**Kick-off: inline glue dispenser for surface-mount lines**

Our dealers keep losing line sales because we have no machine that puts down the adhesive dots that hold chips through wave soldering. We need a floor-standing automatic dispenser that takes boards from its neighbour, glues them and sends them on. Dealers will install and service it, so it must come apart with ordinary tools and use parts they can order. Plan for 200 a year, at a middle price.

**Boards**
- 60 to 270 mm long, 60 to 300 mm wide, 1 to 3 mm thick, up to 2 kg
- 6 mm free along both guided edges
- Parts up to 18 mm tall underneath and 10 mm on the glued side
- The whole glued side within reach

**Work**
- Dispensing tools of 3 kg in total, moved at 1 m/s over the board
- Dots repeat within 0.05 mm

**Line**
- Boards travel left to right at 900 mm; to IPC-SMEMA-9851, less than 19 mm unsupported between machines and 14-pin sockets to both neighbours
- At most 1.05 m of line length, measured at the conveyor
- Under 550 kg, for upper factory floors

**Supplies:** 220 V single phase, about 500 W on average, and air at 0.6 MPa.

**Operator:** must see the gluing while it runs, and reach the tools quickly to clean them. Opening the guard or pressing the emergency stop must bring a controlled stop to EN 60204-1. Setting-up needs a slow mode with the guard open.

We have the usual equipment builder's shop: machining, sheet metal, welding, painting, assembly and wiring. Regional suppliers offer castings, mouldings, extrusions, plating, grinding, plastics work, circuit boards and catalogue motion parts.

---

**What the board dictates**

A 300 mm wide board must stay on the line's transfer path, so the tools move and the board stands still. A table carrying the board would have to carry the conveyor too, and would lose its place between the neighbours at every move.

The nozzle gets 350 mm along the line (X), 400 mm across it (Y) and 60 mm of height (Z). The extra Y travel reaches a service station in front of the conveyor, with purge cup, test tile, touch sensor and scale. A contact needle would need a Z stroke for every dot. A jet valve fires from 1.5 mm above the board, so Z can rest during a pattern wherever no tall part or clamping lip stands in the way.

**A bridge on two arches**

A cantilever arm would leave the front open, but its tip would sag and swing. I choose a bridge on two Y rails 676 mm apart. The rails cross the board's path, so each stands on an arch-shaped riser with the conveyor passing beneath.

The beam is a 6061 extrusion, 120 mm high and 70 mm deep. Its X screw lies in a groove between the two rails, close to the line of resistance. With an 11 kg carriage at mid-span it bends 110 × 618³ / (48 × 69,000 × 8.9 million) = 0.001 mm. The twist of this open section remains to be measured.

One Y screw, on the left riser, drives the bridge. A central screw would cross the board area, and a second one would add a servo and its synchronising. The price is a yawing moment. At 10 m/s², with the head far right, it is about 310 N × 0.46 m = 140 N m. Blocks 124 mm apart on both rails take it with some 570 N each, which is light work for size 20.

**A flat floor for everything precise**

Risers, conveyor and station all stand on one steel deck, ground to 19.5 mm. It weighs about 120 kg. A 100 mm granite slab of that area would weigh 220 kg and eat into the mass limit. The deck rests on six pads, which are faced to one plane after the tube frame is welded, so weld distortion doesn't reach it.

Each riser is 810 mm long. Milling one from solid means a block of about 70 kg, so I cast them in sand in A356. Iron of this length is beyond our mill. The casting gets a 12 mm web, 1 degree of draft and 3 mm of machining stock. Aluminium on steel grows by 697 × 0.000011 × 10 = 0.08 mm over 10 K between its dowels, so the rear dowel sits in a slot.

**Three screws, three servos**

Toothed belts are cheaper but stretch under acceleration; linear motors cost too much for a middle-priced machine. Ball screws of 20 mm lead give 1 m/s at 3,000 rpm on X and Y. Z has a 10 mm lead and a brake.

| Axis | Moving mass, estimated | Force at 10 m/s² | Rated | Peak |
|---|---|---|---|---|
| Y, 400 W | 31 kg | 310 N | 359 N | 1,074 N |
| X, 200 W | 11 kg | 110 N | 181 N | 537 N |
| Z, 100 W | 5 kg | 99 N with weight | 181 N | 537 N |

Rated force is 2π × torque × 0.9 / lead. Screw and rotor inertia comes on top, out of the peak. Each screw has a fixed bearing pair beside its motor and a floating bearing at the far end, with 0.5 mm for growth. Polyurethane buffers wait beyond the limit switches. Two of 14 J hold the bridge's estimated 21 J if braking fails.

**Holding boards by 6 mm of edge**

Two belts, each 3 mm wide, carry the board. The front rail is fixed. The rear one moves on two 16 mm shafts, driven by two lead screws that a toothed belt links, so it can't skew. Their 2 mm lead holds the width without a brake. A hexagon shaft drives both belts, and the rear pulley slides along it.

Nose rollers bring each belt's flat run to 9 mm from the side skin. End pulleys of 36 mm alone would leave a much wider gap.

At the work stop, an air cylinder raises a table. The table pushes a thin blade up beside each belt and clamps the board under two steel lips. Clamping from above puts every board's top at 904.5 mm, whatever its thickness. At 0.5 MPa a 20 mm bore gives 157 N. Board and moving parts take about 43 N, which leaves over 110 N for clamping.

**Cabinet and hood**

The frame is welded from square and rectangular tube. Its covers are mostly folded 1.5 mm sheet. Weldments vary by more than a fold does, so where a cover's flange stands off the frame it gets slotted shims and wide screw holes.

The hood is one sheet of 5 mm acrylic, bent to show both front and top. Two 150 N gas springs act 89 mm from the hinge when it is open: 2 × 150 × 0.089 = 27 N m, against an estimated 20 N m of weight. Shut, their lever shrinks to 31 mm. That gives some 9 N m, rather more with the gas compressed, against an estimated 18 N m of weight, so the hood stays down by itself. Screen and keyboard hang on a two-pivot arm that swings outward only, clear of the hood.

**Stopping, wires and air**

Stop button, hood switch and a switch at each of the three doors open a two-channel relay. The front door and the lower rear door need theirs because a hand can reach past the deck to the gantry. Their switches sit on the cross rails, and the magnets hang from the doors on short plates, 7 mm away. The servos brake at once, from 1 m/s in about 0.04 s and 20 mm, while a valve dumps the air. Power drops after 0.1 s. A key switch and a held button allow 250 mm/s with the hood open.

Two cable chains serve bridge and head. The tools' lines end at connectors on the head, so a dealer can change a tool without opening a chain. The height sensor's lead loops well out to the front, because a loop that reached 20 mm less far would leave it 6 mm short at the bottom of Z. On the interface board the supply and contactor plugs differ from all the others, because swapping those would do damage.

**Making 200 a year**

This volume pays for casting patterns and extrusion dies, but not for press tools or moulds. Plates and covers are laser cut and folded; the front door's vents are punched. The sheet covers' edges could cut a hand, so they are broken before painting. Bearing housings and most brackets are milled from 6061. Guides, screws, motors, valves and most controls are catalogue parts.

**Building and servicing**

The frame is welded, machined and coated first, then gets its wired electrical plate. Conveyor and gantry are built on the deck outside the frame, and the whole deck slides in from the side before the walls go on. On each ball screw the far bearing is pressed on before the screw enters its fixed pair, while the other end can stand on an anvil; later, the force would pass through the small fixed bearings. Hood, front door and two rear doors give access afterwards.

**Check against the brief**

- **Board size: met.** The rails open from 50 to 330 mm. A 3 mm board passes the lips with 1.5 mm to spare, and the blades rise to 0.5 mm below them, so 1 mm boards are clamped. At the work stop a 270 mm board ends 12 mm inside the 300 mm lips, and a 60 mm one still covers the board sensor. Carrying 2 kg on the 3 mm belts is to be tested.
- **Tall parts: met underneath, missed on top.** There is 20 mm free underneath. On top, a dot must stay over 7 mm from a 10 mm part, because of the nozzle's nut. The valve's maker must offer a longer nozzle; if there is none, can the buyer accept that margin?
- **Free edges: met.** At board height, belts, blades and lips stay within 5.2 mm of the edge.
- **Reach: met by calculation for the nozzle; dots along the guided edges are to be tested.** Firing from 1.5 mm, the nozzle's tip is level with the top of the lips and would touch them 6 mm from the edge, so dots there would have to sit about 1 mm further in. Within 3 mm of a lip the controller therefore fires from 2.5 mm. That puts the tip at 904.5 + 2.5 = 907 mm, 1 mm above the lips' top at 906 mm. Tall parts aside, the nozzle reaches all the rest: the largest board lies from −138 to 132 mm in X and 200 to 500 mm in Y, and the travel runs from −175 to 175 and 135 to 535 mm. The camera's axis stops 4.5 mm short of the trailing edge of a 270 mm board.
- **3 kg at 1 m/s: met by calculation,** with the motors at their rated speed.
- **0.05 mm repeatability: to be tested.**
- **Height, direction and sockets: met,** with belts at 900 mm and two 14-pin sockets at the back.
- **Unsupported gap: 18 mm as drawn, not yet secured in the build.** It stays under 19 mm if the neighbour's belts also end 9 mm inside its skin, and only with cabinets less than 1 mm apart. Our walls' screw holes alone leave 1.5 mm of float, so a way to set the skins to the belts must be worked out before release.
- **Line length: met at 920 mm.** Even swung in, the console's tray reaches 295 mm past the cabinet, in front of the next machine. The buyer must say whether that room is free; if it isn't, the arm has to be redrawn.
- **Mass: estimated at 500 kg,** some 370 of it frame, deck and covers; to be weighed.
- **Supplies:** 220 V and 0.6 MPa met; average power to be measured.
- **Stop and slow mode: provided, but the stop is missed at the two open board slots;** to be tested.
- **Sight and access:** provided by the tinted, see-through hood, which opens 75 degrees; cleaning and dealer service are to be tested.
- **Price: not costed.**

Weak spots remain. The board slots in the side walls are open, and the neighbours or their covers must close them. Through an open slot a hand can reach the gantry, so a switch at each must stop the drives unless a neighbour or cover is in place. How these switches sense neighbours of other makes, and what an arm can reach through an opened neighbour, have to be worked out. Swapped plugs of the same kind still give wrong signals. There are over 40 kinds of screw.

Not yet in the model that follows:
- **Needed before release:** slot switches, a way to set the side skins to the belts, the longer nozzle unless the buyer accepts the margin, and a redrawn console arm unless the room in front of the next machine is free.

design.py (build123d, millimetres) builds the pieces and their assembly, and ends with product, the parts list, where each made piece names the folder of its shop programs. Its other words: bodies: what moves as one, the first standing still; joins: how the copies of a body hold; joints: a tree, each at 0 in the pose drawn; stops: copies that meet at the end of a range; loops: pins that close a linkage; couples: gears, screws, belts and cables; followers: pushed along until they touch; springs: their two ends; cables: drawn only; order: each copy with the way it comes from, and how far; show: about six seconds of the product at work; slings: cloth or cord fast to two bodies; yearly: how many are made in a year; spec: the ratings, loads, sizes and flows of such a product; drives: what moves each axis; tools: tool points with their payload; unit: two parts of one bought reducer or screw. Part 1 of 5:

FILE: design.py
"""Inline glue dispenser: a three-axis ball-screw gantry with a jet valve over an edge conveyor, in a cabinet with a hood and a console."""

import functools
import math
from collections import defaultdict
from typing import NamedTuple

from build123d import *


# Cabinet. x = 0 is its middle, y = 0 the face of the front columns.
WIDTH, SKIRT_Z, COLUMN_TOP, HOOD_TOP = 920, 90, 1505, 1553
DEPTH = 1150
BAY, PANEL = 339, 336  # half widths: between the columns, and of hood, fascia and roof
SKIN, PLATE = 1.5, 2  # sheet of the covers, and of brackets
COLUMN_R = 35
SEAM_Y, SEAM_FLANGE, SEAM_X = 100, 28, 444  # where column and side skin are bolted
SEAM_SCREWS, COLUMN_SCREWS, COLUMN_X, COLUMN_FLANGE = (4, 400), (5, 285), 327, 23  # count and pitch of hidden screws
WALL_H = COLUMN_TOP - PLATE - SKIRT_Z
CAP_YS = (160, 575, 990)
TUNNEL_YS, TUNNEL_ZS = (180, 560), (880, 925)  # the board's way through the side skins
ROOF_Y, ROOF_FLANGE, ROOF_YS = 340, 22, (460, 720, 980)
PLINTH_X, PLINTH_Y, PLINTH_Z = 385, 108, 15
PLINTH_SCREWS, FLOOR_XS = (362, (200, 575, 950)), (PLINTH_X + 1, WIDTH / 2 - 4)  # strips shut the floor beside the plinth
FOOT_X, FOOT_D, FOOT_M, FOOT_TOP = 390, 80, 16, 150
STOP_BUTTON, BUTTON_X, BUTTON_Z, BUTTON_PITCH, BUTTONS = (-379, 1402), -377, 1325, 65, 4
PANEL_M = 16  # thread of the buttons and the lamp
LAMP_AT, LAMP_H, LAMP_DS = (-398, 1020), 254, (40, 26)

# Welded frame
POST_W, POST_D, POST_WALL, TUBE, TUBE_WALL, TOP_TUBE, TOP_WALL = 100, 60, 6, 60, 5, 40, 4  # each wall is as thick as the largest screw in it
TUBE_CORNER = 1.5  # radius in walls: hot-finished sections, EN 10210
POST_IN, POST_FRONT, FRAME_Z, FRAME_TOP, SIDE_RAIL_X = 315, 40, 110, 1497, 377
POST_X, POST_Y, POST_BACK = POST_IN + POST_W / 2, POST_FRONT + POST_D / 2, POST_FRONT + POST_D
SIDE_RAIL_IN, TOP_BAR_Y, VENT_AT, VENT_D = SIDE_RAIL_X - TUBE / 2, 400, 100, 6
PAD, PAD_X, PAD_BOLT_X, PAD_YS = (94, 50, 16), 347, 320, (200, 560, 850)  # the pads are faced and drilled after welding
DECK_Z, DECK_T, DECK_X, DECK_YS = 770, 19.5, 455, (104, 1000)  # ground from 20 mm plate
PAD_Z = DECK_Z - DECK_T - PAD[2]
RAIL_ZS = (FRAME_Z + TUBE / 2, PAD_Z - TUBE / 2)
DECK_WINDOWS = ((240, 958, 80, 40), (0, 690, 120, 40), (0, 194, 300, 52))  # cable ways: x, y, width, depth
WELD_STUD, EARTH_YS, EARTH_WAY, DOOR_STUD_XS, DOOR_STUD_DROP = (6, 12), (860, 930), 240, (-240, 40), 56  # a door has one stud for its earth strap and one for its stay
PLINTH_STUD_X, SERVICE_STUD_X = -250, -130
PACKING, WIDE_HOLE = (20, 16, 2), 8  # folded parts stand off the weldment on shims, picked from 0.5 to 3.5 thick, and their M5 screws have 1.5 of float

# Fascia, hood and handle
FACE_Y, FACE_BACK, FASCIA_ZS = -6, 33, (754, 892)
INLAY_X, INLAY_Z, INLAY_H, INLAY_T = -264, 824, 86, 2
EAR_H, EAR_ZS = 96, (795, 851)
HOOD_Z, HOOD_T, HOOD_R = 895, 5, 15
HOOD_Y, HOOD_OPEN, HOOD_HINGE_X = 335, 75, 200
HOOD_AXIS = ((HOOD_Y + ROOF_Y) / 2, HOOD_TOP + 6)
BUTT_W, BUTT_LEAF, BUTT_T, BUTT_HOLES = 60, 32, 4, (36, 21)  # hood hinge
CHEEK_FLANGE, CHEEK_Z, HOOD_BAR, HOOD_PAD = 22, 1508, (32, 5), (323, 19)
HANDLE_Z, HANDLE_H, HANDLE_BAR, HANDLE_XS = 916, 57, 20, (257, 222)
HANDLE_OUT, HANDLE_GRIP, HANDLE_SCREWS = 36, 14, ((238, 12), (224, 35))
STRUT_X, STRUT_FOOT, STRUT_HEAD, STRUT_EYE, STRUT_PIN, STRUT_TUBE = 300, (POST_Y, 1370), (252, 1526), 8, 8, 180
STRUT_HEX, STRUT_STUD, STRUT_WASHER, STRUT_PAD = 12, (6, 9), (6.4, 12, 1.6), (90, 32, 5)

# Doors
DOOR_X, DOOR_TOP, DOOR_BEVELS = 334, 751, (640, 205)
DOOR_Y, DOOR_BACK, DOOR_TOE = -40, 25, -22
VENT, VENT_PITCH, VENTS, VENT_Z = (20, 5), (25.4, 13.5), (25, 5), 160
LATCH_X, LATCH_Z, LATCH = 248, 420, (20, 100)
LATCH_PIVOT, LATCH_SCREWS, LATCH_BARREL, LATCH_REACH = 30, (-25, -68), 16, 27.1
CAM, CAM_SQUARE, STRIKE_H, STRIKE_FLANGE, STRIKE_SCREWS, STRIKE_SET = (58, 18, 3), 7, 80, 30, 40, 4
CAM_RAMP, DOOR_BUFFER, DOOR_SQUEEZE = (6, 2, 18), (12, 24), 0.5  # the ramp (width, rise, start) draws the door onto its buffer
STRIKE_Y = DOOR_Y + SKIN + DOOR_BUFFER[1] - DOOR_SQUEEZE
PIVOT_AT, HINGE_ARM, DOOR_OPEN, DOOR_HINGE_ZS = (-320, -22), (16, 4), 90, (280, 560)
REAR_DOORS = {"Upper rear door": ((794, 1500), (930, 1350), 1120), "Lower rear door": ((344, 790), (420, 630), 520)}  # edges, hinges, latch
SERVICE_ZS, SERVICE_FLANGE, SERVICE_LIP, FAN, FAN_HOLES, FAN_X = (172, 340), 46, 11, (120, 25), 105, 215  # the lip shuts the gap under the door to 6
SERVICE_Z = sum(SERVICE_ZS) / 2
ISOLATOR_AT, INLET_AT, SMEMA_AT, KEY_AT, AIR_INLET_AT, EARTH_Z = (-85, 285), (-85, 205), ((-22, 297), (30, 297)), (-24, 240), (20, 205), 380
FILTER_AT, FILTER = (105, 258), (50, 150, 60)  # outside, where it is read, shut off and drained
INLET, INLET_HOLES = (27.5, 20, 22), 40  # IEC 60320 C14: cut-out and depth
CPC_FLANGE, CPC_HOLES, CPC_CUTOUT, CPC_THREAD, CPC_BEHIND = (36.5, 2.5), 28.6, 27, 23.8, 14  # IPC-SMEMA-9851: CPC receptacle 17-14, thread 15/16-20

# Console
ARM_AT, KNUCKLE_D, KNUCKLE_H, KNUCKLE_Z, LINK_H = (382, -45), 66, 62, 938, 40
CONSOLE_AT, LINK_W, ARM_RANGE, SWIVEL_RANGE = (540, -100), 44, (0, 30), (0, 45)  # both swing outward only, clear of the hood's path
PIN_D, PIN_HEAD, PIN_IN, WASHER, STOP_R, STOP_PIN = 25, (62, 14), 18, (38, 3), 25, (10, 30)
ARM_BOLTS, LUG_BOLTS = (41, 28), (44, 20)
LINK_Z = KNUCKLE_Z + KNUCKLE_H + WASHER[1]
LUG_Z = LINK_Z + LINK_H + WASHER[1]
LINK_L = math.dist(ARM_AT, CONSOLE_AT)
LINK_TURN = math.degrees(math.atan2(CONSOLE_AT[1] - ARM_AT[1], CONSOLE_AT[0] - ARM_AT[0]))
TRAY_W, TRAY_Z, TRAY_T, MAST_W, GRIP_X, GRIP, GRIP_SLOT = 430, 972, 4, 146, -50, (150, 38), (120, 14)
TRAY_D, MAST_Y, MAST_TOP = 230, -150, 1305
CLIP_HOLE, CLIP_HOLE_AT = 5, (-52, 1029)  # in the mast, for the clip of the monitor's cable
MONITOR, SCREEN, MONITOR_Z = (370, 304, 50), (338, 270), 1240
VESA = 100  # VESA 100
KEYBOARD, KEYBOARD_AT, MOUSE, MOUSE_AT = (288, 118, 23), (488, -290), (64, 108, 31), (694, -300)
GROMMET_AT = (385, 1180)


class Guide(NamedTuple):
    """A profile rail with its blocks, to the catalogue."""
    name: str
    rail: tuple  # width, height, length
    holes: tuple  # count, pitch, screw, grip
    block: tuple  # width, length, height, gap over the seat
    bolts: tuple  # along, across, screw, grip
    grams: tuple  # rail, block


class Drive(NamedTuple):
    """A ball screw with its bearings, coupling and servo. z runs from the screw's shoulder to the motor, y away from the seat."""
    screw: tuple  # diameter, lead, threaded length
    bearing: tuple  # bore, outside, width
    far: tuple  # the floating bearing
    nut: tuple  # body, length, flange, flats, flange thickness, bolt circle, screw
    housing: tuple  # width, length, below the axis, above it
    housing_bolts: tuple  # across, along, screw, grip
    mount: tuple  # width, axis height, top, floor, bolts across, screw
    retainer: tuple  # square, hole, bolt square, screw
    coupling: tuple  # diameter, length, screw's stub
    motor: tuple  # flange, pilot, bolt circle, shaft, shaft length, body length, flange thickness, screw
    size: str  # axes of one size share retainer, end support and far bearing

    @property
    def mount_length(self):
        return 2 * self.bearing[2] + LOCK_NUT_H + 2 + self.coupling[1] + 3 + MOTOR_WALL


# Gantry. The head stands at HEAD_X with its nozzle at NOZZLE_Y, NOZZLE_Z.
HEAD_X, NOZZLE_Z, SCREW_Z = -140, 930, 1100
NOZZLE_Y = 300
X_TRAVEL, Y_TRAVEL, Z_TRAVEL = (-175, 175), (135, 535), (903, 963)  # of the nozzle
Y_GUIDE = Guide("HGH20CA", (20, 17.5, 650), (11, 60, "M5x20", 9), (44, 77.5, 30, 4.6), (36, 32, "M5x20", 15), (1440, 300))
X_GUIDE = Guide("HGH15CA", (15, 15, 540), (9, 60, "M4x20", 9.7), (34, 61.4, 28, 4.3), (26, 26, "M4x12", 7.5), (780, 180))
Z_GUIDE = Guide("MGN12C", (12, 8, 160), (6, 25, "M3x10", 3.5), (27, 34.7, 13, 3), (15, 20, "M3x10", 7), (104, 34))
Y_DRIVE = Drive((20, 20, 530), (15, 32, 9), (10, 26, 8), (36, 52, 58, 44, 10, 47, "M6x20"), (60, 44, 25, 28), (48, 24, "M5x25", 15),
                (64, 32, 32, 11, 50, "M6x20"), (44, 24, 32, "M4x12"), (39, 38, 12), (60, 50, 70, 14, 30, 120, 8, "M5x16"), "Large")
X_DRIVE = Drive((16, 20, 500), (12, 28, 8), (10, 26, 8), (28, 48, 48, 40, 10, 38, "M5x20"), (48, 40, 21, 48), (28, 24, "M5x16", 6.5),
                (64, 32, 32, 11, 50, "M6x20"), (44, 24, 32, "M4x12"), (34, 38, 10), (60, 50, 70, 14, 30, 100, 8, "M5x16"), "Large")
Z_DRIVE = Drive((12, 10, 127), (8, 22, 7), (6, 19, 6), (24, 38, 40, 30, 8, 32, "M4x16"), (42, 30, 17, 23), (33, 16, "M4x16", 7.5),
                (44, 22, 21, 9, 34, "M4x16"), (34, 17, 24, "M3x10"), (22, 26, 6), (40, 30, 46, 8, 25, 104, 5, "M4x12"), "Small")
LOCK_NUT_H, MOTOR_WALL, BEARING_WALL, RETAINER_T, LEAD_IN, SLIT = 12, 10, 4, 5, 0.5, 1
NIP, FLOAT = 0.2, 0.5  # the fixed bearings stand proud for their retainer to clamp; the far one has room for the screw to grow
SENSOR, SENSOR_SLOT, SENSOR_HOLES, FLAG_W = (7, 13.4, 20), 9, 20, 12  # slot sensors
# Past each end of X and Y the limit trips at 2 and the buffers meet at 12; they give 10, and no metal meets before 26. At peak thrust Y stops in 20 and X in 15;
# a buffer takes 14 J, so the two of Y hold the bridge's 21 J unbraked. On Z the limit trips at 1, the ring on the nut meets at 4, and metal at 8; it stops in 2.
BUFFER, BUFFER_GAP, BUFFER_STUD, BUFFER_H, Z_BUFFER = (20, 25), 12, (6, 8), 42, (14, 24, 8)
BUFFER_BLOCK, BUFFER_BOLTS, BUFFER_ASIDE = (40, 20, 54), (20, 33), 4
DRIVE_PLAY = 0.1  # of motor mount and end support in the groove that lines them up

# Risers: aluminium sand castings, parted at RISER_X
RISER_X, RISER_YS, LAND_W, LEDGE_W, WEB, RIB, DRAFT, STOCK, CAST_R = 353, (112, 922), 74, 72, 12, 14, 1, 3, 3
LAND_Z, LEDGE_Z, LAND_T, LEDGE_T, SOLE_T, WINDOW_YS, WINDOW_Z = 985, 955, 18, 20, 16, (160, 724), 930
RISER_BOLTS, RISER_DOWELS, DOWEL = ((300, 406), (128, 760, 890)), (325, (128, 825)), (8, 24)
DOWEL_SLOT = 14  # the rear dowel only sets the direction; the thin front leg gives as the riser grows
RISER_Y, SHOULDER = sum(RISER_YS) / 2, 3  # the rails lie against shoulders
Y_RAIL_X, Y_BLOCKS, Y_SCREW_X, Y_SHOULDER, Y_NUT = 338, 124, 393, 836, 36
SADDLE_XS, SADDLE_L, SADDLE_T, BEAM_BOLTS, BEAM_DOWELS = (295, 425), 180, 25, ((309, 333), (-18, 18)), 54

# Beam and head
BEAM_X, BEAM_H, X_SHOULDER, HEAD_W, HEAD_TOP, SLIDE_W, SLIDE_ZS = 347, 120, 255, 144, 1288, 116, (965, 1125)
BEAM_D, GROOVE_W, GROOVE_D, GROOVE_STEP, X_RAILS, X_BLOCKS = 70, 66, 52, 6, 99, 76
CARRIAGE_T, CARRIAGE_ZS, BASE_T, BASE_ZS, BASE_BOLTS = 12, (1015, 1170), 8, (972, 1284), (64, (1025, 1090, 1158))
BASE_DOWEL, BASE_DOWEL_Z, BASE_STEP = (6, 16), 1060, 2
Z_RIB, Z_RIB_H, Z_RIB_TOP, Z_RAILS, Z_BLOCKS, Z_BLOCK_Z, Z_SHOULDER, Z_NUT_Z = (28, 45), 32, 1167, 74, 50, 1070, 1114, 1034
SLIDE_T, VALVE_SEAT, NOZZLE_OUT = 12, 10, 35
COVER_Z, COVER_SCREWS, BULKHEAD_Z = 1146, (46, (1206, 1230, 1254)), 1176
COVER_OUT, COVER_SIDE = 70, 28
SLIDE_Y = NOZZLE_Y + NOZZLE_OUT + VALVE_SEAT  # front faces, from the nozzle back
Z_SEAT_Y = SLIDE_Y + SLIDE_T + Z_GUIDE.block[2]
BASE_Y = Z_SEAT_Y + Z_RIB_H
CARRIAGE_Y = BASE_Y + BASE_T
BEAM_Y = CARRIAGE_Y + CARRIAGE_T + X_GUIDE.block[2]
BRIDGE_Y = BEAM_Y + BEAM_D / 2
BEAM_Z, BEAM_TOP, SADDLE_Z = SCREW_Z - BEAM_H / 2, SCREW_Z + BEAM_H / 2, LAND_Z + Y_GUIDE.block[2]
Y_MID = sum(Y_TRAVEL) / 2 + BRIDGE_Y - NOZZLE_Y
Z_MID = sum(Z_TRAVEL) / 2 + Z_BLOCK_Z - NOZZLE_Z
X_SENSOR_Y, SENSOR_STOPS = BEAM_Y + 16, {"Y": (-214, -186, 214), "X": (-188, -163, 188), "Z": (-37, 26, 37)}  # limit, home, limit
VALVE, VALVE_Z, VALVE_BOLTS, HOLDER, HOLDER_Z, HOLDER_BOLTS = (30, 52, 90), 955, ((-9, 975), (9, 1030)), (40, 12, 76), 1003, (985, 1015)
SYRINGE_OUT, SYRINGE_D, SYRINGE_Z, SYRINGE_L, CLIP_T, CLIP_BOLTS = 42, 25, 958, 132, 3, (20, 12.5)  # 30 ml, Luer lock
CAMERA_X, CAMERA, CAMERA_Z, LENS, RING_LIGHT, CAMERA_BOLTS = 41.5, (29, 42), 1010, (28, 40), (50, 16), ((980, 996), (1018, 1038))
CAMERA_FOOT = 8
LASER_X, LASER, LASER_Z, LASER_BOLTS, LASER_FOOT_BOLTS = -40, (20, 44, 25), 990, 32, 11
LASER_OUT = SLIDE_Y - NOZZLE_Y - LASER[2] / 2  # beam, nozzle and camera lie on one line along X

# Cable chains: the X chain lies on its side on the beam, the Y chain on the right riser
CHAIN_H, CHAIN_WALL, CHAIN_PITCH, X_CHAIN_W, X_CHAIN_BEND, DUCT_XS = 24, 1.5, 22, 50, -262, (-10, 316)
Y_CHAIN_W, Y_CHAIN_BEND, Y_CHAIN_FIXED, X_CHAIN_FIXED, X_CHAIN_END, CHAIN_TRAY_X = 62, 280, 620, -60, -90, 340
CHAIN_STUD, CHAIN_FOOT, LUG_XS, LUG_SCREWS = (6, 0.6), 2.5, (-92, -66, -5), (-38, -12)
CHAIN_TRAY_SCREWS = (50, (-330, -20, 150, 320))
CHAIN_R = (SADDLE_Z + SADDLE_T - LEDGE_Z) / 2
Y_CHAIN_END = BRIDGE_Y - SADDLE_L / 2
X_CHAIN_Y, X_CHAIN_Z = BEAM_Y + 5 + CHAIN_H / 2, BEAM_TOP + PLATE + CHAIN_FOOT + X_CHAIN_W / 2
TRAY_BACK = X_CHAIN_Y + 2 * CHAIN_R + CHAIN_H / 2
X_CHAIN_RUNS, Y_CHAIN_RUNS = (HEAD_X + X_CHAIN_END - X_CHAIN_BEND, X_CHAIN_FIXED - X_CHAIN_BEND), (Y_CHAIN_FIXED - Y_CHAIN_BEND, Y_CHAIN_END - Y_CHAIN_BEND)
BULKHEAD_XS, TUBE_WAY, WAY_D = (-50, -30, -10, 10, 30, 50), (35, 1218), 9  # the leads pass the Z base in holes

# Conveyor
BOARD_Z, EDGE_Y, BOARD, BOARD_WIDTHS, BOARD_PLAY = 900, 200, (250, 180, 1.6), (50, 330), 0.5
REAR_EDGE = EDGE_Y + BOARD[1] + BOARD_PLAY
UNDER_BOARD = 20  # free for parts on the board's underside, inside its edge strips
TRACK_X, TRACK_T, TRACK_ZS, BED, BED_X, BED_Z = 457, 12, (-47, 4.5), 3.5, 400, -36  # a rail; its bed carries the belt
FLARE = (12, 3)  # IPC-SMEMA-9851: a lead-in of 3 at under 30 degrees
CLAMPED_Z = BOARD_Z + TRACK_ZS[1]  # top of a board under the lips
PULLEY_X, PULLEY_Z, PULLEY_D, BELT, BELT_GAP, HEX_AF, STUB_D = 425, 872, 36, (3, 1), 0.3, 10, 8
NOSE_X, NOSE_D, NOSE_STUD = 451, 12, (4, 7)  # IPC-SMEMA-9851: the belts carry to 9 from each side, so under 19 is left between two machines
NOSE_Z = BOARD_Z - BELT[1] - NOSE_D / 2
PULLEY_BEARING, IDLER_BEARING, LEAD_BEARING, SHIM_T, PULLEY_BOSS, SET_SCREW = (17, 30, 7), (4, 13, 5), (8, 22, 7), 1.5, (16, 12), 3
LIP, LIP_PITCH, LIP_RAMP = (300, 5, 1.5), 90, (12, 15)  # the ends are turned up: length and angle
LIFTER_XS, LIFTER_SLOTS, LIFTER_PIN_Z, LIFT, LIFT_GAP = (-150, 120, 140), (-110, 50), 874, 10, 0.5  # the top of a blade runs on past the stop
BLADE_TOP = CLAMPED_Z - 0.5  # at full stroke: boards from 0.8 to 3.2 thick pass under the lips and are clamped
CIRCLIP, KEEPER = (16.2, 20.8, 1), 4  # DIN 471 17; screw heads this far from a bush or bearing keep it in
TABLE, TABLE_Y, LIFT_CYLINDER, LIFT_BOLTS = (240, 350, 8), 370, (83, 36, 53, 10), ((66, 22), (60, 18))
TABLE_Z = DECK_Z + LIFT_CYLINDER[2] + LIFT_CYLINDER[3]
TABLE_POSTS, TABLE_POST_D, TABLE_BUSH = 240, 12, (21, 30, 42, 6, 32)  # LMF12UU: body, length, flange, its thickness, bolt circle
STAND_XS, STAND_T, STAND_TOP, STAND_BOLTS, TRACK_BOLTS, TRACK_BOLT_Z, REAR_STAND_Y = (188, 268), 20, 890, (200, 256), (203, 253), 880, 585
GUIDE_X, GUIDE_D, GUIDE_IN, BUSH, LEAD_X, LEAD, LEAD_Z, LEAD_NUT, SLIDER_Z = 245, 16, 10, (28, 37), 210, (12, 2), 825, (18, 22, 32, 5, 25), 806
TIMING_Y, TIMING_D, TIMING_W, COUPLER_Y, COUPLER, STEPPER_Y = 608, 37.4, 9, 629, (25, 26), 663  # HTD 3M: 40 teeth, belt 960
WIDTH_SENSOR_AT, WIDTH_SENSOR = (260, REAR_STAND_Y - 4.5, 811), (8, 45)  # 1 from the slider at the greatest width
STEPPER, NEMA_PILOT, NEMA_HOLES, STEPPER_SHAFT, STEPPER_PLATE, STEPPER_FOOT = (57, 56), 38.1, 47.14, 21, 4, 44  # NEMA 23
NEMA_FLANGE, NEMA_HOLE = 5, 5
STOP_XS, STOP_CYLINDER, STOP_Z, STOP_BOLT_Z, STOP_ROD, STOP_LIFT = (-170, 135), (22, 14, 47), 853.5, 871, 6, 25
EYE_XS, EYE = (-370, 90, 370), (31, 20, 11)
EYE_Z = BOARD_Z - UNDER_BOARD - EYE[1] / 2
STATION, STATION_Y, STATION_Z, STATION_BOLTS, STATION_FOOT = (310, 50), 140, 848, (3, 130), (12, 5)  # a solid block; its units have feet
STATION_UNITS = {"Test tile": (-62, 40), "Nozzle sensor": (6, 40), "Scale": (95, 80)}  # x, length
CUP_X, CUP, CUP_GRIP, CUP_PORT, LINER = -125, (50, 52, 6, 12), 6, (24, 10, 16), (28, 34, 30)  # the port sucks from the gap outside the liner, which keeps the glue
LID, BOOT = (4, 5, 30, 2), (14, 20, 2, 4)  # rim, spigot, recess, top; neck, flange, its thickness, and the mouth, in which 20 l/min pass the nozzle at 60 m/s
TOUCH_H = Z_TRAVEL[0] + 2 - STATION_Z  # the nozzle can press the pad in by 2

# Controls
BOARD_PLATE_Y, BOARD_PLATE_ZS, BOARD_PLATE_FLANGE = 420, (120, 725), 40
PLATE_WINDOWS, PLATE_WINDOW_XS, PLATE_WINDOW_W, PLATE_WINDOW_R = ((195, 64), (528, 34)), (-210, 0, 210), 194, 8  # cable ways: height and size
DIN_Z, DIN_L, DIN = 620, 570, (35, 27, 7.5, 1)  # EN 60715 top-hat rail
DIN_UNITS = {"Breaker": (-255, 36, 85, 70), "Mains filter": (-195, 45, 90, 70), "Power supply": (-120, 63, 125, 113), "Safety relay": (75, 45, 99, 114), "Terminal row": (185, 150, 55, 48)}  # x, width, height, depth
CONTACTOR_XS, CONTACTOR = (-40, 20), (45, 77, 86)
DRIVER_Z, SERVO_XS, SERVO_DRIVE, STEP_XS, STEP_DRIVE, JET_X, JET_CONTROL = 410, {"Z": -255, "X": -195, "Y": -135}, (42, 150, 135), (-65, -10), (34, 100, 76), 70, (70, 140, 120)
PCB_X, PCB, PCB_STANDOFF = 210, (150, 100, 1.6), 10
PCB_HOLES = [(s * x, y) for s in (-1, 1) for x, y in ((70, -45), (70, 45), (28, 0))]
INPUTS = ("Button 1", "Button 2", "Drives on", "Set-up mode", "Nozzle sensor", "Pressure switch", "Board in", "Board at work", "Board out")
OUTPUTS = ("Ring light", "Work light", "Lamp", "Upstream", "Downstream", "Supply")
PLUGS = {**{name: (14 * k - 56, 41) for k, name in enumerate(INPUTS)}, **{name: (18 * k - 56, -41) for k, name in enumerate(OUTPUTS)}, "Valves": (54, -41), "Contactor": (62, -10), "Computer": (0, 0)}
COMPUTER_AT, COMPUTER = (-100, 760), (260, 200, 90)
AIR_YS, AIR_UNITS = (620, 800), {"Dump valve": (750, 300, 50, 80, 60), "Valve manifold": (710, 560, 120, 70, 50), "Syringe regulator": (665, 430, 40, 70, 45), "Purge ejector": (760, 450, 22, 50, 25)}  # y, z, width, height, depth
WORK_LIGHT, HOOD_SWITCH_X, DOOR_SWITCH_AT, SWITCH, SWITCH_HOLES, MAGNET_T = (500, 30, 16), -285, (-240, 1485), (40, 14, 18), 22, 10
LOW_SWITCH_AT, MAGNET_GAP, MAGNET_PLATE = (170, RAIL_ZS[1] + 15), 7, (50, 76)  # for the front door and the lower rear door, on the cross rails
TRIM = (2.5, 1.2)  # edge strip: leg and wall

# Metric screws: pitch, clearance hole, counterbore; head of ISO 4762 and of ISO 7380; hexagon socket; nut
PITCH = {3: 0.5, 4: 0.7, 5: 0.8, 6: 1, 8: 1.25, 10: 1.5, 16: 2}
CLEAR = {3: 3.4, 4: 4.5, 5: 5.5, 6: 6.6, 8: 9, 10: 11}
SINK = {3: 6.5, 4: 8, 5: 10, 6: 11, 8: 15, 10: 18}
CAP_HEAD = {3: 5.5, 4: 7, 5: 8.5, 6: 10, 8: 13, 10: 16}
BUTTON_HEAD = {3: (5.7, 1.65), 4: (7.6, 2.2), 5: (9.5, 2.75), 6: (10.5, 3.3)}
SOCKET = {3: 2.5, 4: 3, 5: 4, 6: 5, 8: 6, 10: 8}
NUT = {3: (5.5, 2.4), 4: (7, 3.2), 5: (8, 4.7)}
THIN_NUT = {8: (13, 4), 16: (24, 8)}
REAMED = 0.2  # what a reamer takes off a hole's diameter
CLINCH = (5.4, 0.9, 7.9, 2)  # self-clinching nut M4: shank and body
PRESS, LOCATE, SLIP = 0.01, 0.02, 0.05  # interference of a bearing's ring; play of seats for bought dowels and shafts, and for pilots


# ---------------------------------------------------------------------------------------------------------------------
# Layout: where each copy sits, on which body, and the way it comes in. A screw also marks its holes in what it joins.
# Screws on the gantry, the conveyor, the latches and the console's pivots, and all set screws, go in with medium threadlocker.

RIGHT, LEFT, BACK, FRONT, UP, DOWN = (1, 0, 0), (-1, 0, 0), (0, 1, 0), (0, -1, 0), (0, 0, 1), (0, 0, -1)
SIDES = (-1, 1)
REAR = Pos(0, DEPTH) * Rot(0, 0, 180)  # the back of the cabinet repeats its front
POSTS, RISERS, SADDLES, TRACKS = ("Hinge post", "Latch post"), ("Left riser", "Right riser"), ("Left saddle", "Right saddle"), ("Front track", "Rear track")
COLUMNS = ("Button column", "Console column", "Rear column")


class Copy(NamedTuple):
    name: str
    piece: str
    body: str
    place: Location


COPIES, HOLES, THREADS, JOINS = defaultdict(list), defaultdict(dict), defaultdict(dict), []


def at(x, y, z, up=UP, along=None):
    """A place whose z axis points toward up."""
    return Location(Plane((x, y, z), x_dir=along or (BACK if up[0] else RIGHT), z_dir=up))


def grid(across, along):
    return [Pos(x * across / 2, y * along / 2) for x in SIDES for y in SIDES]


def row(count, pitch, middle=0):
    return [middle + (k - (count - 1) / 2) * pitch for k in range(count)]


def rounded(vector):
    return [round(v, 3) + 0.0 for v in vector]


def outward(place):
    return rounded(place.z_axis.direction)


def listed(some):
    return list(some) if isinstance(some, (list, tuple)) else [some]


def nearest(pieces, place, count=1):
    return sorted((c for piece in listed(pieces) for c in COPIES[piece]), key=lambda c: (c.place.position - place.position).length)[:count]


def new_copy(piece, body, place):
    COPIES[piece].append(Copy(f"{piece}-{len(COPIES[piece]) + 1}", piece, body, place))
    return COPIES[piece][-1]


def mark_hole(pieces, face, d, low, high):
    """A plain hole on the z axis of face, in the nearest of these pieces."""
    copy = nearest(pieces, face)[0]
    own = copy.place.inverse() * face
    HOLES[copy.piece][(*rounded(own.position), *outward(own), d)] = (own, d, low, high)


def mark_thread(pieces, face, d, length):
    """A tapped hole for a thread that goes in by length; the tap runs two pitches further."""
    copy = nearest(pieces, face)[0]
    own = copy.place.inverse() * face
    THREADS[copy.piece][(*rounded(own.position), *outward(own))] = (own, d, math.ceil(length + 2 * PITCH[d]))
    return copy


def steps(copies, way, travel, then=()):
    """One step for each way that these copies come from: the given one, or along their own z axes. then: further moves on the way out."""
    ways = defaultdict(list)
    for copy in copies:
        ways[tuple(way or outward(copy.place))].append(copy.name)
    return [{"put": names, **({"path": [rounded(Vector(way) * travel), *map(rounded, then)]} if then else {"from": list(way), "travel": travel})} for way, names in ways.items()]


def put(piece, places, way=None, travel=60, body="frame", join=None, hole=None, thread=None):
    """Copies of a piece. join: (kind, to which pieces, how many of them); hole: (in which pieces, d, depth); thread: (in which, d, length)."""
    copies = [new_copy(piece, body, place) for place in listed(places)]
    for copy in copies:
        if join:
            JOINS.extend([copy.name, other.name, join[0]] for other in nearest(join[1], copy.place, *join[2:]))
        if hole:
            mark_hole(hole[0], copy.place, hole[1], -hole[2], 0)
        if thread:
            mark_thread(thread[0], copy.place, *thread[1:])
    return steps(copies, way, travel)


def unit(bodies, place, way=None, travel=60):
    """The fixed and the moving part of one bought unit, each on its body."""
    return steps([new_copy(piece, body, place) for piece, body in bodies.items()], way, travel)


def fasten(size, faces, grip, through, into=None, sink=0, head="Cap screw", reach=0, then=(), hole=None):
    """Screws on the z axes of faces, which lie where the thread starts: in the piece into, or in a nut. sink: depth of the counterbore."""
    d, length = map(int, size[1:].split("x"))
    screws, nuts = [], []
    for face in listed(faces):
        for pieces in through:
            mark_hole(pieces, face, hole or CLEAR[d], 0, grip)
        if sink:
            mark_hole(through[0], face, SINK[d], grip, grip + sink)
        body = (mark_thread(into, face, d, length - grip) if into else nearest(through[-1], face)[0]).body
        screws.append(new_copy(f"{head} {size}", body, face * Pos(0, 0, grip)))
        if not into:
            nuts.append(new_copy(f"Nut M{d}", body, face * Rot(180, 0, 0)))
    return steps(screws, None, length + sink + 2 + reach, then) + steps(nuts, None, length - grip + 2 + reach)


button_screws = functools.partial(fasten, head="Button screw")
frame_screws = functools.partial(fasten, "M5x12", head="Flange screw", hole=WIDE_HOLE)


def packing(faces, way, travel=PACKING[0], reach=0):
    """Slotted shims between these faces of the frame and a flange, pushed in from way. reach: how far they first come toward the face."""
    shims = [new_copy("Packing shim", "frame", at(*face.position, outward(face), way)) for face in faces]
    return [step for shim in shims for step in steps([shim], way, travel, [Vector(outward(shim.place)) * reach] * bool(reach))]


def panel_nuts(nut, places, sheet, body="frame"):
    return put(nut, [place * Pos(0, 0, -sheet) * Rot(180, 0, 0) for place in listed(places)], travel=34, body=body)


def clinch_nuts(faces, sheet, body="frame"):
    """Self-clinching nuts behind these faces of a sheet."""
    return put("Clinch nut", [face * Pos(0, 0, -PLATE) * Rot(180, 0, 0) for face in listed(faces)], travel=10, body=body, join=("press", sheet), hole=(sheet, CLINCH[0], PLATE))


class Tie(NamedTuple):
    """The two weld studs of an earth wire or a door stay."""
    cover: str
    on_cover: Location
    rail: str
    on_rail: Location


def door_ties(door, end, rail, under):
    return [Tie(door, end * at(x, DOOR_Y + SKIN, under - DOOR_STUD_DROP, BACK), rail, end * at(x, POST_Y, under, DOWN)) for x in DOOR_STUD_XS]


COVER_TIES = [
    Tie("Plinth", at(PLINTH_STUD_X, EARTH_YS[0], FRAME_Z), "Side rail", at(-SIDE_RAIL_X, EARTH_YS[0], FRAME_Z + TUBE)),
    Tie("Service panel", at(SERVICE_STUD_X, DEPTH - POST_FRONT - SKIN, EARTH_WAY, FRONT), "Cross rail", at(SERVICE_STUD_X, DEPTH - POST_Y, FRAME_Z + TUBE)),
    *(Tie(skin, at(s * (WIDTH / 2 - SKIN), EARTH_YS[1], EARTH_WAY, (-s, 0, 0)), "Side rail", at(s * SIDE_RAIL_X, EARTH_YS[1], FRAME_Z + TUBE)) for s, skin in zip(SIDES, ("Left skin", "Right skin"))),
]
DOOR_TIES = [
    *door_ties("Front door", Location(), "Cross rail", PAD_Z - TUBE),
    *door_ties("Lower rear door", REAR, "Cross rail", PAD_Z - TUBE),
    *door_ties("Upper rear door", REAR, "Top cross rail", FRAME_TOP - TOP_TUBE),
]


def cover_studs(cover, body="frame"):
    return put("Weld stud", [tie.on_cover for tie in COVER_TIES + DOOR_TIES if tie.cover == cover], travel=20, body=body, join=("weld", cover))


def group(name, built, way=None, travel=60, path=None):
    return [{"group": name, "steps": built}, {"put": [f"@{name}"], **({"path": path} if path else {"from": list(way), "travel": travel})}]


def join(kind, *pieces):
    """Joins the latest copies of two pieces."""
    JOINS.append([*(COPIES[piece][-1].name for piece in pieces), kind])
    return []


def frame_steps():
    ends = (Location(), REAR)
    return [
        *put("Hinge post", [end * Pos(-POST_X, POST_Y, FRAME_Z) for end in ends]),
        *put("Latch post", [end * Pos(POST_X, POST_Y, FRAME_Z) for end in ends]),
        *put("Foot plate", [at(s * POST_X, y, FRAME_Z - PAD[2], UP, (s, 0, 0)) for s in SIDES for y in (POST_Y, DEPTH - POST_Y)], DOWN, join=("weld", POSTS)),
        *put("Cross rail", [Pos(0, POST_Y, z) for z in RAIL_ZS], FRONT, 80, join=("weld", POSTS, 2)),
        *put("Cross rail", [REAR * Pos(0, POST_Y, z) for z in RAIL_ZS], BACK, 80, join=("weld", POSTS, 2)),
        *put("Side rail", [Pos(SIDE_RAIL_X, DEPTH / 2, z) for z in RAIL_ZS], RIGHT, 100, join=("weld", POSTS, 2)),
        *put("Side rail", [REAR * Pos(SIDE_RAIL_X, DEPTH / 2, z) for z in RAIL_ZS], LEFT, 100, join=("weld", POSTS, 2)),
        *put("Top side rail", [end * Pos(POST_IN + TOP_TUBE / 2, DEPTH / 2, FRAME_TOP - TOP_TUBE / 2) for end in ends], join=("weld", POSTS, 2)),
        *put("Top cross rail", Pos(0, DEPTH - POST_Y, FRAME_TOP - TOP_TUBE / 2), join=("weld", POSTS, 2)),
        *put("Top cross rail", Pos(0, TOP_BAR_Y, FRAME_TOP - TOP_TUBE / 2), join=("weld", "Top side rail", 2)),
        *put("Deck pad", [at(s * PAD_X, y, PAD_Z, UP, (s, 0, 0)) for s in SIDES for y in PAD_YS], join=("weld", "Side rail")),
        *[step for tie in COVER_TIES + DOOR_TIES for step in put("Weld stud", tie.on_rail, travel=20, join=("weld", tie.rail))],
        *group("plinth", put("Plinth", Pos(0, DEPTH / 2, FRAME_Z)) + cover_studs("Plinth"), DOWN, 130),
        *frame_screws([at(s * PLINTH_SCREWS[0], y, FRAME_Z, DOWN) for s in SIDES for y in PLINTH_SCREWS[1]], SKIN, ["Plinth"], "Side rail"),
        *feet_steps(),
    ]


def feet_steps():
    seats = [at(s * FOOT_X, y, FRAME_Z - PAD[2], DOWN) for s in SIDES for y in (POST_Y, DEPTH - POST_Y)]
    built = []
    for k, seat in enumerate(seats):
        built += group(f"foot {k + 1}", [*put("Levelling foot", seat, thread=("Foot plate", FOOT_M, PAD[2])), *put("Foot nut", seat, UP, 70)], DOWN, 70)
    return built


def controls_steps():
    on_plate = lambda x, z: at(x, BOARD_PLATE_Y, z, FRONT)
    on_panel = lambda y, z: at(SIDE_RAIL_IN - PLATE, y, z, LEFT, FRONT)
    cases = (("Servo drive", SERVO_XS.values(), SERVO_DRIVE), ("Stepper driver", STEP_XS, STEP_DRIVE), ("Jet controller", [JET_X], JET_CONTROL))
    tabs = {piece: [on_plate(x, DRIVER_Z + s * (h / 2 + 8)) for x in xs for s in SIDES] for piece, xs, (_, h, _) in cases}
    air_tabs = {piece: [on_panel(y + s * (w / 2 + 8), z) for s in SIDES] for piece, (y, z, w, _, _) in AIR_UNITS.items()}
    rail_screws = [on_plate(x, DIN_Z) for x in row(3, DIN_L / 2 - 10)]
    plate = [
        *put("Electrical plate", on_plate(0, sum(BOARD_PLATE_ZS) / 2)),
        *put("Board standoff", [on_plate(PCB_X, DRIVER_Z) * Pos(*p, -PLATE) for p in PCB_HOLES], BACK, 20, join=("press", "Electrical plate")),
        *clinch_nuts(sum(tabs.values(), rail_screws), "Electrical plate"),
        *put("DIN rail", on_plate(0, DIN_Z)),
        *button_screws("M4x6", rail_screws, DIN[3], ["DIN rail"], "Clinch nut"),
    ]
    for p in PCB_HOLES:
        mark_hole("Electrical plate", on_plate(PCB_X, DRIVER_Z) * Pos(*p), 4.2, -PLATE, 0)
    for trim, (z, _) in zip(("Large edge strip", "Small edge strip"), PLATE_WINDOWS):
        plate += put(trim, [on_plate(x, z) for x in PLATE_WINDOW_XS], travel=20, join=("snap", "Electrical plate"))
    clipped = [(x, piece) for piece, (x, *_) in DIN_UNITS.items()] + [(x, "Contactor") for x in CONTACTOR_XS]
    for x, piece in sorted(clipped):
        plate += put(piece, on_plate(x, DIN_Z), RIGHT, DIN_L + 100 - x, join=("clamp", "DIN rail"))
    for piece, xs, _ in cases:
        plate += put(piece, [on_plate(x, DRIVER_Z) for x in xs], travel=150) + fasten("M4x8", tabs[piece], 3, [piece], "Clinch nut")
    board = on_plate(PCB_X, DRIVER_Z) * Pos(0, 0, PCB_STANDOFF - PLATE)
    plate += put("Interface board", board) + button_screws("M3x6", [board * Pos(*p) for p in PCB_HOLES], PCB[2], [], "Board standoff")
    panel = put("Air panel", on_panel(sum(AIR_YS) / 2, sum(BOARD_PLATE_ZS) / 2)) + clinch_nuts(sum(air_tabs.values(), []), "Air panel")
    for piece, (y, z, *_) in AIR_UNITS.items():
        panel += put(piece, on_panel(y, z), travel=80) + fasten("M4x8", air_tabs[piece], 3, [piece], "Clinch nut")
    floor, switch = Pos(*COMPUTER_AT, FRAME_Z), at(DOOR_SWITCH_AT[0], DEPTH - POST_Y + TOP_TUBE / 2, DOOR_SWITCH_AT[1], BACK)
    on_rails = [at(s * SIDE_RAIL_IN, BOARD_PLATE_Y + 24, z, (-s, 0, 0)) for s in SIDES for z in RAIL_ZS]
    return [
        *group("electrical plate", plate, path=[[0, 0, 640], [800, 0, 0]]),
        *packing(on_rails, BACK, BOARD_PLATE_FLANGE, reach=100),
        *frame_screws(on_rails, PLATE + PACKING[2], ["Electrical plate"], "Side rail", reach=100),
        *group("air panel", panel, path=[[-80, 0, 0], [0, 0, 640], [400, 0, 0]]),
        *frame_screws([at(SIDE_RAIL_IN, y, z, LEFT) for y in (AIR_YS[0] + 20, AIR_YS[1] - 20) for z in RAIL_ZS], PLATE, ["Air panel"], "Side rail", reach=100),
        *put("Computer", floor, UP, 100),
        *fasten("M4x10", [floor * p * Pos(0, 0, -SKIN) for p in grid(COMPUTER[0] + 16, COMPUTER[1] - 40)], SKIN + 3, ["Computer", "Plinth"]),
        *put("Earth stud", REAR * at(POST_IN, POST_Y, EARTH_Z, LEFT), thread=("Latch post", 5, POST_WALL)),
        *put("Work light", light := at(0, TOP_BAR_Y, FRAME_TOP - TOP_TUBE, DOWN)),
        *fasten("M4x8", [light * Pos(s * (WORK_LIGHT[0] / 2 + 8), 0) for s in SIDES], 3, ["Work light"], "Top cross rail"),
        *put("Door switch", switch),
        *button_screws("M4x25", [switch * Pos(x, 0) for x in row(2, SWITCH_HOLES)], SWITCH[2], ["Door switch"], "Top cross rail"),
        *put("Door switch", low_switches := [end * at(LOW_SWITCH_AT[0], POST_FRONT, LOW_SWITCH_AT[1], FRONT) for end in (Location(), REAR)]),
        *button_screws("M4x25", [low * Pos(x, 0) for low in low_switches for x in row(2, SWITCH_HOLES)], SWITCH[2], ["Door switch"], "Cross rail"),
    ]


def bearing(piece, body, turning, place, seat, way):
    """A bearing pressed into its seat: outer ring on body, inner ring on the turning body."""
    return unit({piece: body, f"{piece} ring": turning}, place, way, 20) + join("press", piece, seat)


def coupling_steps(piece, sizes, place, way, body, shaft):
    """A coupling goes onto its first shaft; a screw across the slit of each hub clamps it."""
    (d, length, *_, bore), (screw, grip) = sizes, ("M4x12", 5) if sizes[0] > 30 else ("M3x8", 3)
    hubs = [place * at((d + bore) / 4, -SLIT / 2, z, BACK) for z in row(2, 0.58 * length, length / 2)]
    return put(piece, place, way, 70, body, ("clamp", shaft)) + fasten(screw, hubs, grip, [piece], piece, d / 2)


NOSES = {track: [f"{track.split()[0].lower()} {end} nose" for end in ("entry", "exit")] for track in TRACKS}


def nose_steps(track, body, faces):
    built = []
    for nose, face in zip(NOSES[track], faces):
        built += unit({"Nose stud": body, "Nose roller": nose}, face, travel=15)
        mark_thread(track, face, *NOSE_STUD)
    return built


def track_steps(track, edge, inward, body, pulley, idler, lifter):
    """A conveyor rail with its pulley, idler, nose rollers, belt, lifter blade and lip."""
    way = (0, inward, 0)
    face = lambda x, z, out=0: at(x, edge + inward * out, z, way)
    away = (0, -inward, 0)
    lip = at(0, edge, CLAMPED_Z, UP, (inward, 0, 0))
    pins = [face(x, LIFTER_PIN_Z, BED) for x in LIFTER_SLOTS]
    return [
        *put(track, Pos(0, edge, BOARD_Z), body=body),
        *bearing("Pulley bearing", body, pulley, face(PULLEY_X, PULLEY_Z, -TRACK_T), track, away),
        *button_screws("M5x8", [at(x, edge - inward * TRACK_T, PULLEY_Z, away) for x in row(2, PULLEY_BEARING[1] + 2 * KEEPER, PULLEY_X)], 0, [], track),
        *put("Belt pulley", face(PULLEY_X, PULLEY_Z), body=pulley, join=("press", "Pulley bearing ring")),
        *put("Circlip", at(PULLEY_X, edge - inward * TRACK_T, PULLEY_Z, away), travel=10, body=pulley, join=("snap", "Belt pulley")),
        *put("Idler shim", face(-PULLEY_X, PULLEY_Z), body=body),
        *group(f"{idler}", [
            *put("Idler", face(-PULLEY_X, PULLEY_Z), body=idler),
            *bearing("Idler bearing", idler, body, face(-PULLEY_X, PULLEY_Z, SHIM_T), "Idler", way)], way, 20),
        *fasten("M4x16", face(-PULLEY_X, PULLEY_Z), SHIM_T + IDLER_BEARING[2], [], track),
        *nose_steps(track, body, [face(s * NOSE_X, NOSE_Z) for s in SIDES]),
        {"put": [new_copy("Conveyor belt", body, at(0, edge + inward * BELT_GAP, PULLEY_Z, way, (-inward, 0, 0))).name], "in_place": "wound"},  # an endless belt, stretched over the flanges
        *put("Lifter blade", at(0, edge + inward * (BED + 0.2 + SKIN / 2), LIFTER_PIN_Z, FRONT), way, body=lifter),
        *put("Shoulder screw", pins, travel=15, body=body, thread=(track, 4, 7)),
        *put("Clamp lip", lip, body=body),
        *button_screws("M3x8", [lip * Pos(x, -TRACK_T / 2) for x in row(4, LIP_PITCH)], LIP[2], ["Clamp lip"], track),
    ]


def stepper_steps(bracket, x, z, turning):
    face = at(x, STEPPER_Y, z, FRONT)
    built = [
        *put(bracket, Pos(x, STEPPER_Y, DECK_Z)),
        *unit({"Stepper": "frame", "Stepper rotor": turning}, face, BACK, 30),
        *fasten("M4x16", [face * p * Pos(0, 0, -NEMA_FLANGE) for p in grid(NEMA_HOLES, NEMA_HOLES)], STEPPER_PLATE + NEMA_FLANGE, [bracket], reach=50),
        *coupling_steps("Stepper coupling", (*COUPLER, STUB_D), at(x, COUPLER_Y, z, BACK, LEFT), FRONT, turning, "Stepper rotor"),
    ]
    return [
        *group(bracket.lower(), built, BACK, 30),
        *fasten("M6x16", [Pos(x + s * 18, STEPPER_Y - STEPPER_FOOT + 14, DECK_Z) for s in SIDES], STEPPER_PLATE, [bracket], "Deck"),
    ]


def width_sensor_steps(stand):
    """The home switch of the width axis; its two nuts set the gap."""
    x, _, z = WIDTH_SENSOR_AT
    inner, outer = at(x, REAR_STAND_Y, z, FRONT), at(x, REAR_STAND_Y + STAND_T, z, BACK)
    mark_hole(stand, inner, WIDTH_SENSOR[0] + 0.2, -STAND_T, 0)
    return put("Width sensor", at(*WIDTH_SENSOR_AT, BACK)) + put("Bulkhead nut", [inner, outer], travel=30)

def conveyor_steps():
    front, middle = EDGE_Y - TRACK_T, sum(STAND_XS) / 2
    slider_y, leads = REAR_EDGE + TRACK_T, dict(zip(SIDES, ("left lead screw", "right lead screw")))
    front_stands, rear_stands, sliders = (tuple(f"{hand} {what}" for hand in ("Left", "Right")) for what in ("front stand", "rear stand", "slider"))
    bed = lambda x, z: at(x, EDGE_Y + BED, z, BACK)
    deck_bolts = lambda y, stands: fasten("M6x30", [at(s * x, y, DECK_Z, DOWN) for s in SIDES for x in STAND_BOLTS], DECK_T, ["Deck"], stands)
    guide_bolts = lambda y, way, stands: fasten("M6x20", [at(s * GUIDE_X, y, LEAD_Z, way) for s in SIDES], STAND_T - GUIDE_IN, [stands], "Guide shaft")
    track_bolts = lambda y, way, track, into: fasten("M5x20", [at(s * x, y, TRACK_BOLT_Z, way) for s in SIDES for x in TRACK_BOLTS], 9.5, [track], into, TRACK_T + BED - 9.5)
    lift, table = Pos(0, TABLE_Y, DECK_Z), Pos(0, TABLE_Y, TABLE_Z)
    bushes, posts = ([level * Pos(0, y) for y in row(2, TABLE_POSTS)] for level in (lift, table))
    built = [
        *unit({"Lift cylinder": "frame", "Lift piston": "table"}, lift),
        *fasten("M5x30", [lift * p * Rot(180, 0, 0) for p in grid(*LIFT_BOLTS[0])], DECK_T, ["Deck"], "Lift cylinder"),
        *put("Flanged bush", bushes, hole=("Deck", TABLE_POST_D + 1, DECK_T)),
        *fasten("M4x12", [bush * p for bush in bushes for p in PolarLocations(TABLE_BUSH[4] / 2, 4, 45)], TABLE_BUSH[3], ["Flanged bush"], "Deck"),
        *group("lift table", [
            *put("Lift table", table, body="table"),
            *put("Table post", posts, DOWN, 20, "table"),
            *fasten("M4x10", posts, 3.5, ["Lift table"], "Table post", TABLE[2] - 3.5)], UP, 80),
        *fasten("M4x10", [table * p for p in grid(*LIFT_BOLTS[1])], 3.5, ["Lift table"], "Lift piston", TABLE[2] - 3.5),
    ]
    for s, stand in zip(SIDES, front_stands):
        built += put(stand, Pos(s * middle, front, DECK_Z))
        built += bearing("Lead screw bearing", "frame", leads[s], at(s * LEAD_X, front, LEAD_Z, FRONT), stand, BACK)
    built += deck_bolts(front - STAND_T / 2, front_stands)
    built += put("Guide shaft", [at(s * GUIDE_X, (front + REAR_STAND_Y) / 2, LEAD_Z, BACK) for s in SIDES], travel=20) + guide_bolts(front - GUIDE_IN, FRONT, front_stands)
    for s, slider in zip(SIDES, sliders):
        nut = at(s * LEAD_X, slider_y, LEAD_Z, FRONT)
        built += group(slider.lower(), [
            *put(slider, Pos(s * middle, slider_y, SLIDER_Z), body="rear track"),
            *put("Ball bush", at(s * GUIDE_X, slider_y, LEAD_Z, BACK), body="rear track"),
            *button_screws("M5x8", [at(s * GUIDE_X, slider_y + y, LEAD_Z + BUSH[0] / 2 + KEEPER, way) for y, way in ((0, FRONT), (BUSH[1], BACK))], 0, [], slider),
            *steps([new_copy("Lead nut", "rear track", nut), new_copy("Lead screw", leads[s], at(s * LEAD_X, front, LEAD_Z, BACK))], FRONT, 260),
            *fasten("M3x10", [nut * p for p in PolarLocations(LEAD_NUT[4] / 2, 4, 45)], LEAD_NUT[3], ["Lead nut"], slider)], BACK, 230)
        JOINS.append([COPIES["Lead screw"][-1].name, nearest("Lead screw bearing ring", at(s * LEAD_X, front, LEAD_Z))[0].name, "press"])
    for s, stand in zip(SIDES, rear_stands):
        built += group(stand.lower(), [
            *put(stand, Pos(s * middle, REAR_STAND_Y, DECK_Z)),
            *bearing("Lead screw bearing", "frame", leads[s], at(s * LEAD_X, REAR_STAND_Y, LEAD_Z, BACK), stand, FRONT),
            *(width_sensor_steps(stand) if s > 0 else [])], BACK, 70)
        JOINS.append([nearest("Lead screw", at(s * LEAD_X, front, LEAD_Z))[0].name, COPIES["Lead screw bearing ring"][-1].name, "press"])
        built += put("Timing pulley", at(s * LEAD_X, TIMING_Y, LEAD_Z, BACK), body=leads[s])
        built += put("Set screw", Pos(s * LEAD_X, TIMING_Y + 16, LEAD_Z + STUB_D / 2 + 6), travel=12, body=leads[s], thread=("Timing pulley", 4, 4))
    built += deck_bolts(REAR_STAND_Y + STAND_T / 2, rear_stands) + guide_bolts(REAR_STAND_Y + GUIDE_IN, BACK, rear_stands)
    built += [{"put": [new_copy("Timing belt", "frame", at(0, TIMING_Y + 1.5, LEAD_Z, BACK)).name], "in_place": "wound"}]  # an endless belt, which goes on with its pulleys
    built += stepper_steps("Width motor bracket", -LEAD_X, LEAD_Z, leads[-1])
    JOINS.append([COPIES["Stepper coupling"][-1].name, COPIES["Lead screw"][0].name, "clamp"])
    front_track = track_steps(TRACKS[0], EDGE_Y, 1, "frame", "belt drive", "front idler", "front lifter")
    for stop_x, stop in zip(STOP_XS, ("entry stop", "work stop")):
        front_track += unit({"Stop cylinder": "frame", "Stop pin": stop}, Pos(stop_x, EDGE_Y + BED, STOP_Z), BACK)
        front_track += fasten("M3x20", [bed(x, STOP_BOLT_Z) for x in row(2, 15, stop_x)], STOP_CYLINDER[1], ["Stop cylinder"], TRACKS[0])
    front_track += put("Board sensor", [bed(x, EYE_Z) for x in EYE_XS])
    front_track += fasten("M3x16", [bed(x, EYE_Z) for eye_x in EYE_XS for x in row(2, 18, eye_x)], EYE[2], ["Board sensor"], TRACKS[0])
    return [
        *built,
        *group("front track", front_track, UP, 80),
        *track_bolts(front, BACK, TRACKS[0], front_stands),
        *group("rear track", track_steps(TRACKS[1], REAR_EDGE, -1, "rear track", "rear pulley", "rear idler", "rear lifter"), UP, 80),
        *track_bolts(slider_y, FRONT, TRACKS[1], sliders),
        *put("Hexagon shaft", at(PULLEY_X, front - 2, PULLEY_Z, BACK), travel=230, body="belt drive"),
        *put("Small set screw", Pos(PULLEY_X, EDGE_Y + PULLEY_BOSS[1] - SET_SCREW, PULLEY_Z + HEX_AF / 2 + SET_SCREW), travel=12, body="belt drive"),
        *stepper_steps("Belt motor bracket", PULLEY_X, PULLEY_Z, "belt drive"),
        *join("clamp", "Stepper coupling", "Hexagon shaft"),
    ]


def station_steps():
    top = lambda x, up=0: Pos(x, STATION_Y, STATION_Z + up)
    built = put("Service bracket", Pos(0, STATION_Y, DECK_Z))
    for piece, (x, length) in STATION_UNITS.items():
        built += put(piece, top(x)) + fasten("M4x12", [top(foot) for foot in row(2, length + STATION_FOOT[0], x)], STATION_FOOT[1], [piece], "Service bracket", reach=50)
    built += [
        *put("Purge cup", top(CUP_X)),
        *fasten("M5x16", top(CUP_X), CUP_GRIP, ["Purge cup"], "Service bracket", CUP[3] - CUP_GRIP, reach=40),
        *put("Purge fitting", at(CUP_X, STATION_Y + CUP[0] / 2, STATION_Z + CUP_PORT[0], BACK), travel=20, thread=("Purge cup", 5, 5)),
        *put("Purge liner", top(CUP_X, CUP[3]), join=("rests", "Purge cup")),
        *group("purge lid", [
            *put("Purge lid", top(CUP_X, CUP[1]), join=("rests", "Purge cup")),
            *put("Purge boot", top(CUP_X, CUP[1] + LID[0]), travel=20, join=("snap", "Purge lid"))], UP, 20),
    ]
    return group("service station", built, UP) + fasten("M6x30", [at(x, STATION_Y, DECK_Z, DOWN) for x in row(*STATION_BOLTS)], DECK_T, ["Deck"], "Service bracket")


def guide_steps(axis, guide, seats, blocks, body, moving, into):
    """Two rails with two blocks each. seats: the rails' middles; blocks: along them."""
    (count, pitch, screw, grip), (_, height, length) = guide.holes, guide.rail
    along = rounded(seats[0].x_axis.direction)
    built = put(f"{axis} rail", seats, body=body)
    built += fasten(screw, [seat * Pos(x, 0) for seat in seats for x in row(count, pitch)], grip, [f"{axis} rail"], into, height - grip)
    for x in blocks:
        built += put(f"{axis} block", [seat * Pos(x, 0) for seat in seats], along, length / 2 - x + guide.block[1], moving)
    return built


def buffer_steps(middles, span, body, into):
    """A buffer on its block at both ends of the span that a saddle or carriage sweeps."""
    ends = [middle * Rot(0, 0, turn) * Pos(span / 2 + BUFFER_GAP + BUFFER[1], 0) for middle in middles for turn in (0, 180)]
    return [
        *put("Buffer block", ends, body=body),
        *fasten("M6x65", [end * Pos(x, 0) for end in ends for x in BUFFER_BOLTS], BUFFER_BLOCK[2], ["Buffer block"], into),
        *put("Large buffer", [end * at(0, 0, BUFFER_H, LEFT) for end in ends], travel=20, body=body, thread=("Buffer block", *BUFFER_STUD)),
    ]


def block_screws(axis, guide, through, thickness):
    along, across, screw, grip = guide.bolts
    faces = [c.place * p * Pos(0, 0, guide.block[2]) for c in COPIES[f"{axis} block"] for p in grid(along, across)]
    return fasten(screw, faces, grip, [through], f"{axis} block", thickness - grip)


def sensor_steps(axis, middle, body, into):
    places = [middle * Pos(x, 0) for x in SENSOR_STOPS[axis]]
    return put("Slot sensor", places, body=body) + fasten("M3x8", [p * Pos(0, y) for p in places for y in row(2, SENSOR_HOLES)], 3, ["Slot sensor"], into, reach=40)


def drive_steps(axis, drive, origin, nut_z, body, moving, into, motor_turn):
    """Ball screw, supports, coupling and servo are built on the bench, then bolted to their seat."""
    turning, mount, housing, size = f"{axis.lower()} screw", f"{axis} motor mount", f"{axis} nut housing", drive.size
    on = lambda z: origin * Pos(0, 0, z)
    out, back, off = outward(origin), outward(origin * Rot(180, 0, 0)), rounded(origin.y_axis.direction)
    seat = lambda x, z: origin * Pos(x, -drive.mount[1], z) * Rot(-90, 0, 0)
    pair, end, (_, _, _, floor, across, bolt) = 2 * drive.bearing[2], -drive.screw[2], drive.mount
    screw = [
        *put(housing, on(nut_z), body=moving),
        *steps([new_copy(f"{axis} ball nut", moving, on(nut_z)), new_copy(f"{axis} ball screw", turning, origin)], back, 120 - nut_z),
        *fasten(drive.nut[6], [on(nut_z) * Rot(180, 0, 0) * p for p in PolarLocations(drive.nut[5] / 2, 4, 45)], drive.nut[4], [f"{axis} ball nut"], housing),
    ]
    if axis == "Z":
        screw += put("Small buffer", [on(nut_z + drive.housing[1]), on(nut_z - drive.nut[4]) * Rot(180, 0, 0)], travel=110, body=moving, join=("glue", "Z ball nut"))
    screw += [  # the far bearing is pressed on by its inner ring while the screw's other end is still free for the anvil
        *unit({f"{size} far bearing": body, f"{size} far bearing ring": turning}, on(end - drive.far[2]), back, 20),
        *join("press", f"{size} far bearing ring", f"{axis} ball screw"),  # the journals of bought screws are ground to k5, and drawn at size
    ]
    built = put(mount, origin, body=body)
    for z in (pair / 2, 0):
        built += unit({f"{axis} bearing": body, f"{axis} bearing ring": turning}, on(z), back, 30)
    built += [
        *put(f"{size} retainer", origin * Rot(180, 0, 0), body=body),
        *fasten(drive.retainer[3], [on(NIP) * Rot(180, 0, 0) * p for p in grid(drive.retainer[2], drive.retainer[2])], RETAINER_T + NIP, [f"{size} retainer"], mount),
        *group(f"{turning} and nut", screw, back, 70),
        *put(f"{axis} lock nut", on(pair), travel=80, body=turning),
        *coupling_steps(f"{axis} coupling", (*drive.coupling, drive.motor[3]), on(pair + LOCK_NUT_H + 2), out, turning, f"{axis} ball screw"),
        *unit({f"{axis} motor": body, f"{axis} rotor": turning}, on(drive.mount_length) * Rot(0, 0, motor_turn), travel=40),
        *join("clamp", f"{axis} coupling", f"{axis} rotor"),
        *fasten(drive.motor[7], [on(drive.mount_length) * p for p in PolarLocations(drive.motor[2] / 2, 4, 45)], drive.motor[6], [f"{axis} motor"], mount),
        *put(f"{size} end support", on(end), back, 20, body),
    ]
    floor_zs = (pair + BEARING_WALL + 8, drive.mount_length - MOTOR_WALL - 10)
    return [
        *group(f"{axis.lower()} drive", built, off, 80),
        *fasten(bolt, [seat(x, z) for x in row(2, across) for z in floor_zs], floor, [mount], into),
        *fasten(bolt, [seat(x, end - support_length(drive) / 2) for x in row(2, across)], floor, [f"{size} end support"], into),
    ]


def support_length(drive):
    return drive.far[2] + 6


def housing_screws(axis, drive, through, thickness):
    """The housing has no dowel: its screws are tightened last, where the ball screw has led it."""
    across, along, screw, grip = drive.housing_bolts
    top = COPIES[f"{axis} nut housing"][0].place * Pos(0, drive.housing[3], drive.housing[1] / 2) * Rot(-90, 0, 0)
    return fasten(screw, [top * p for p in grid(across, along)], grip, [through], f"{axis} nut housing", thickness - grip)
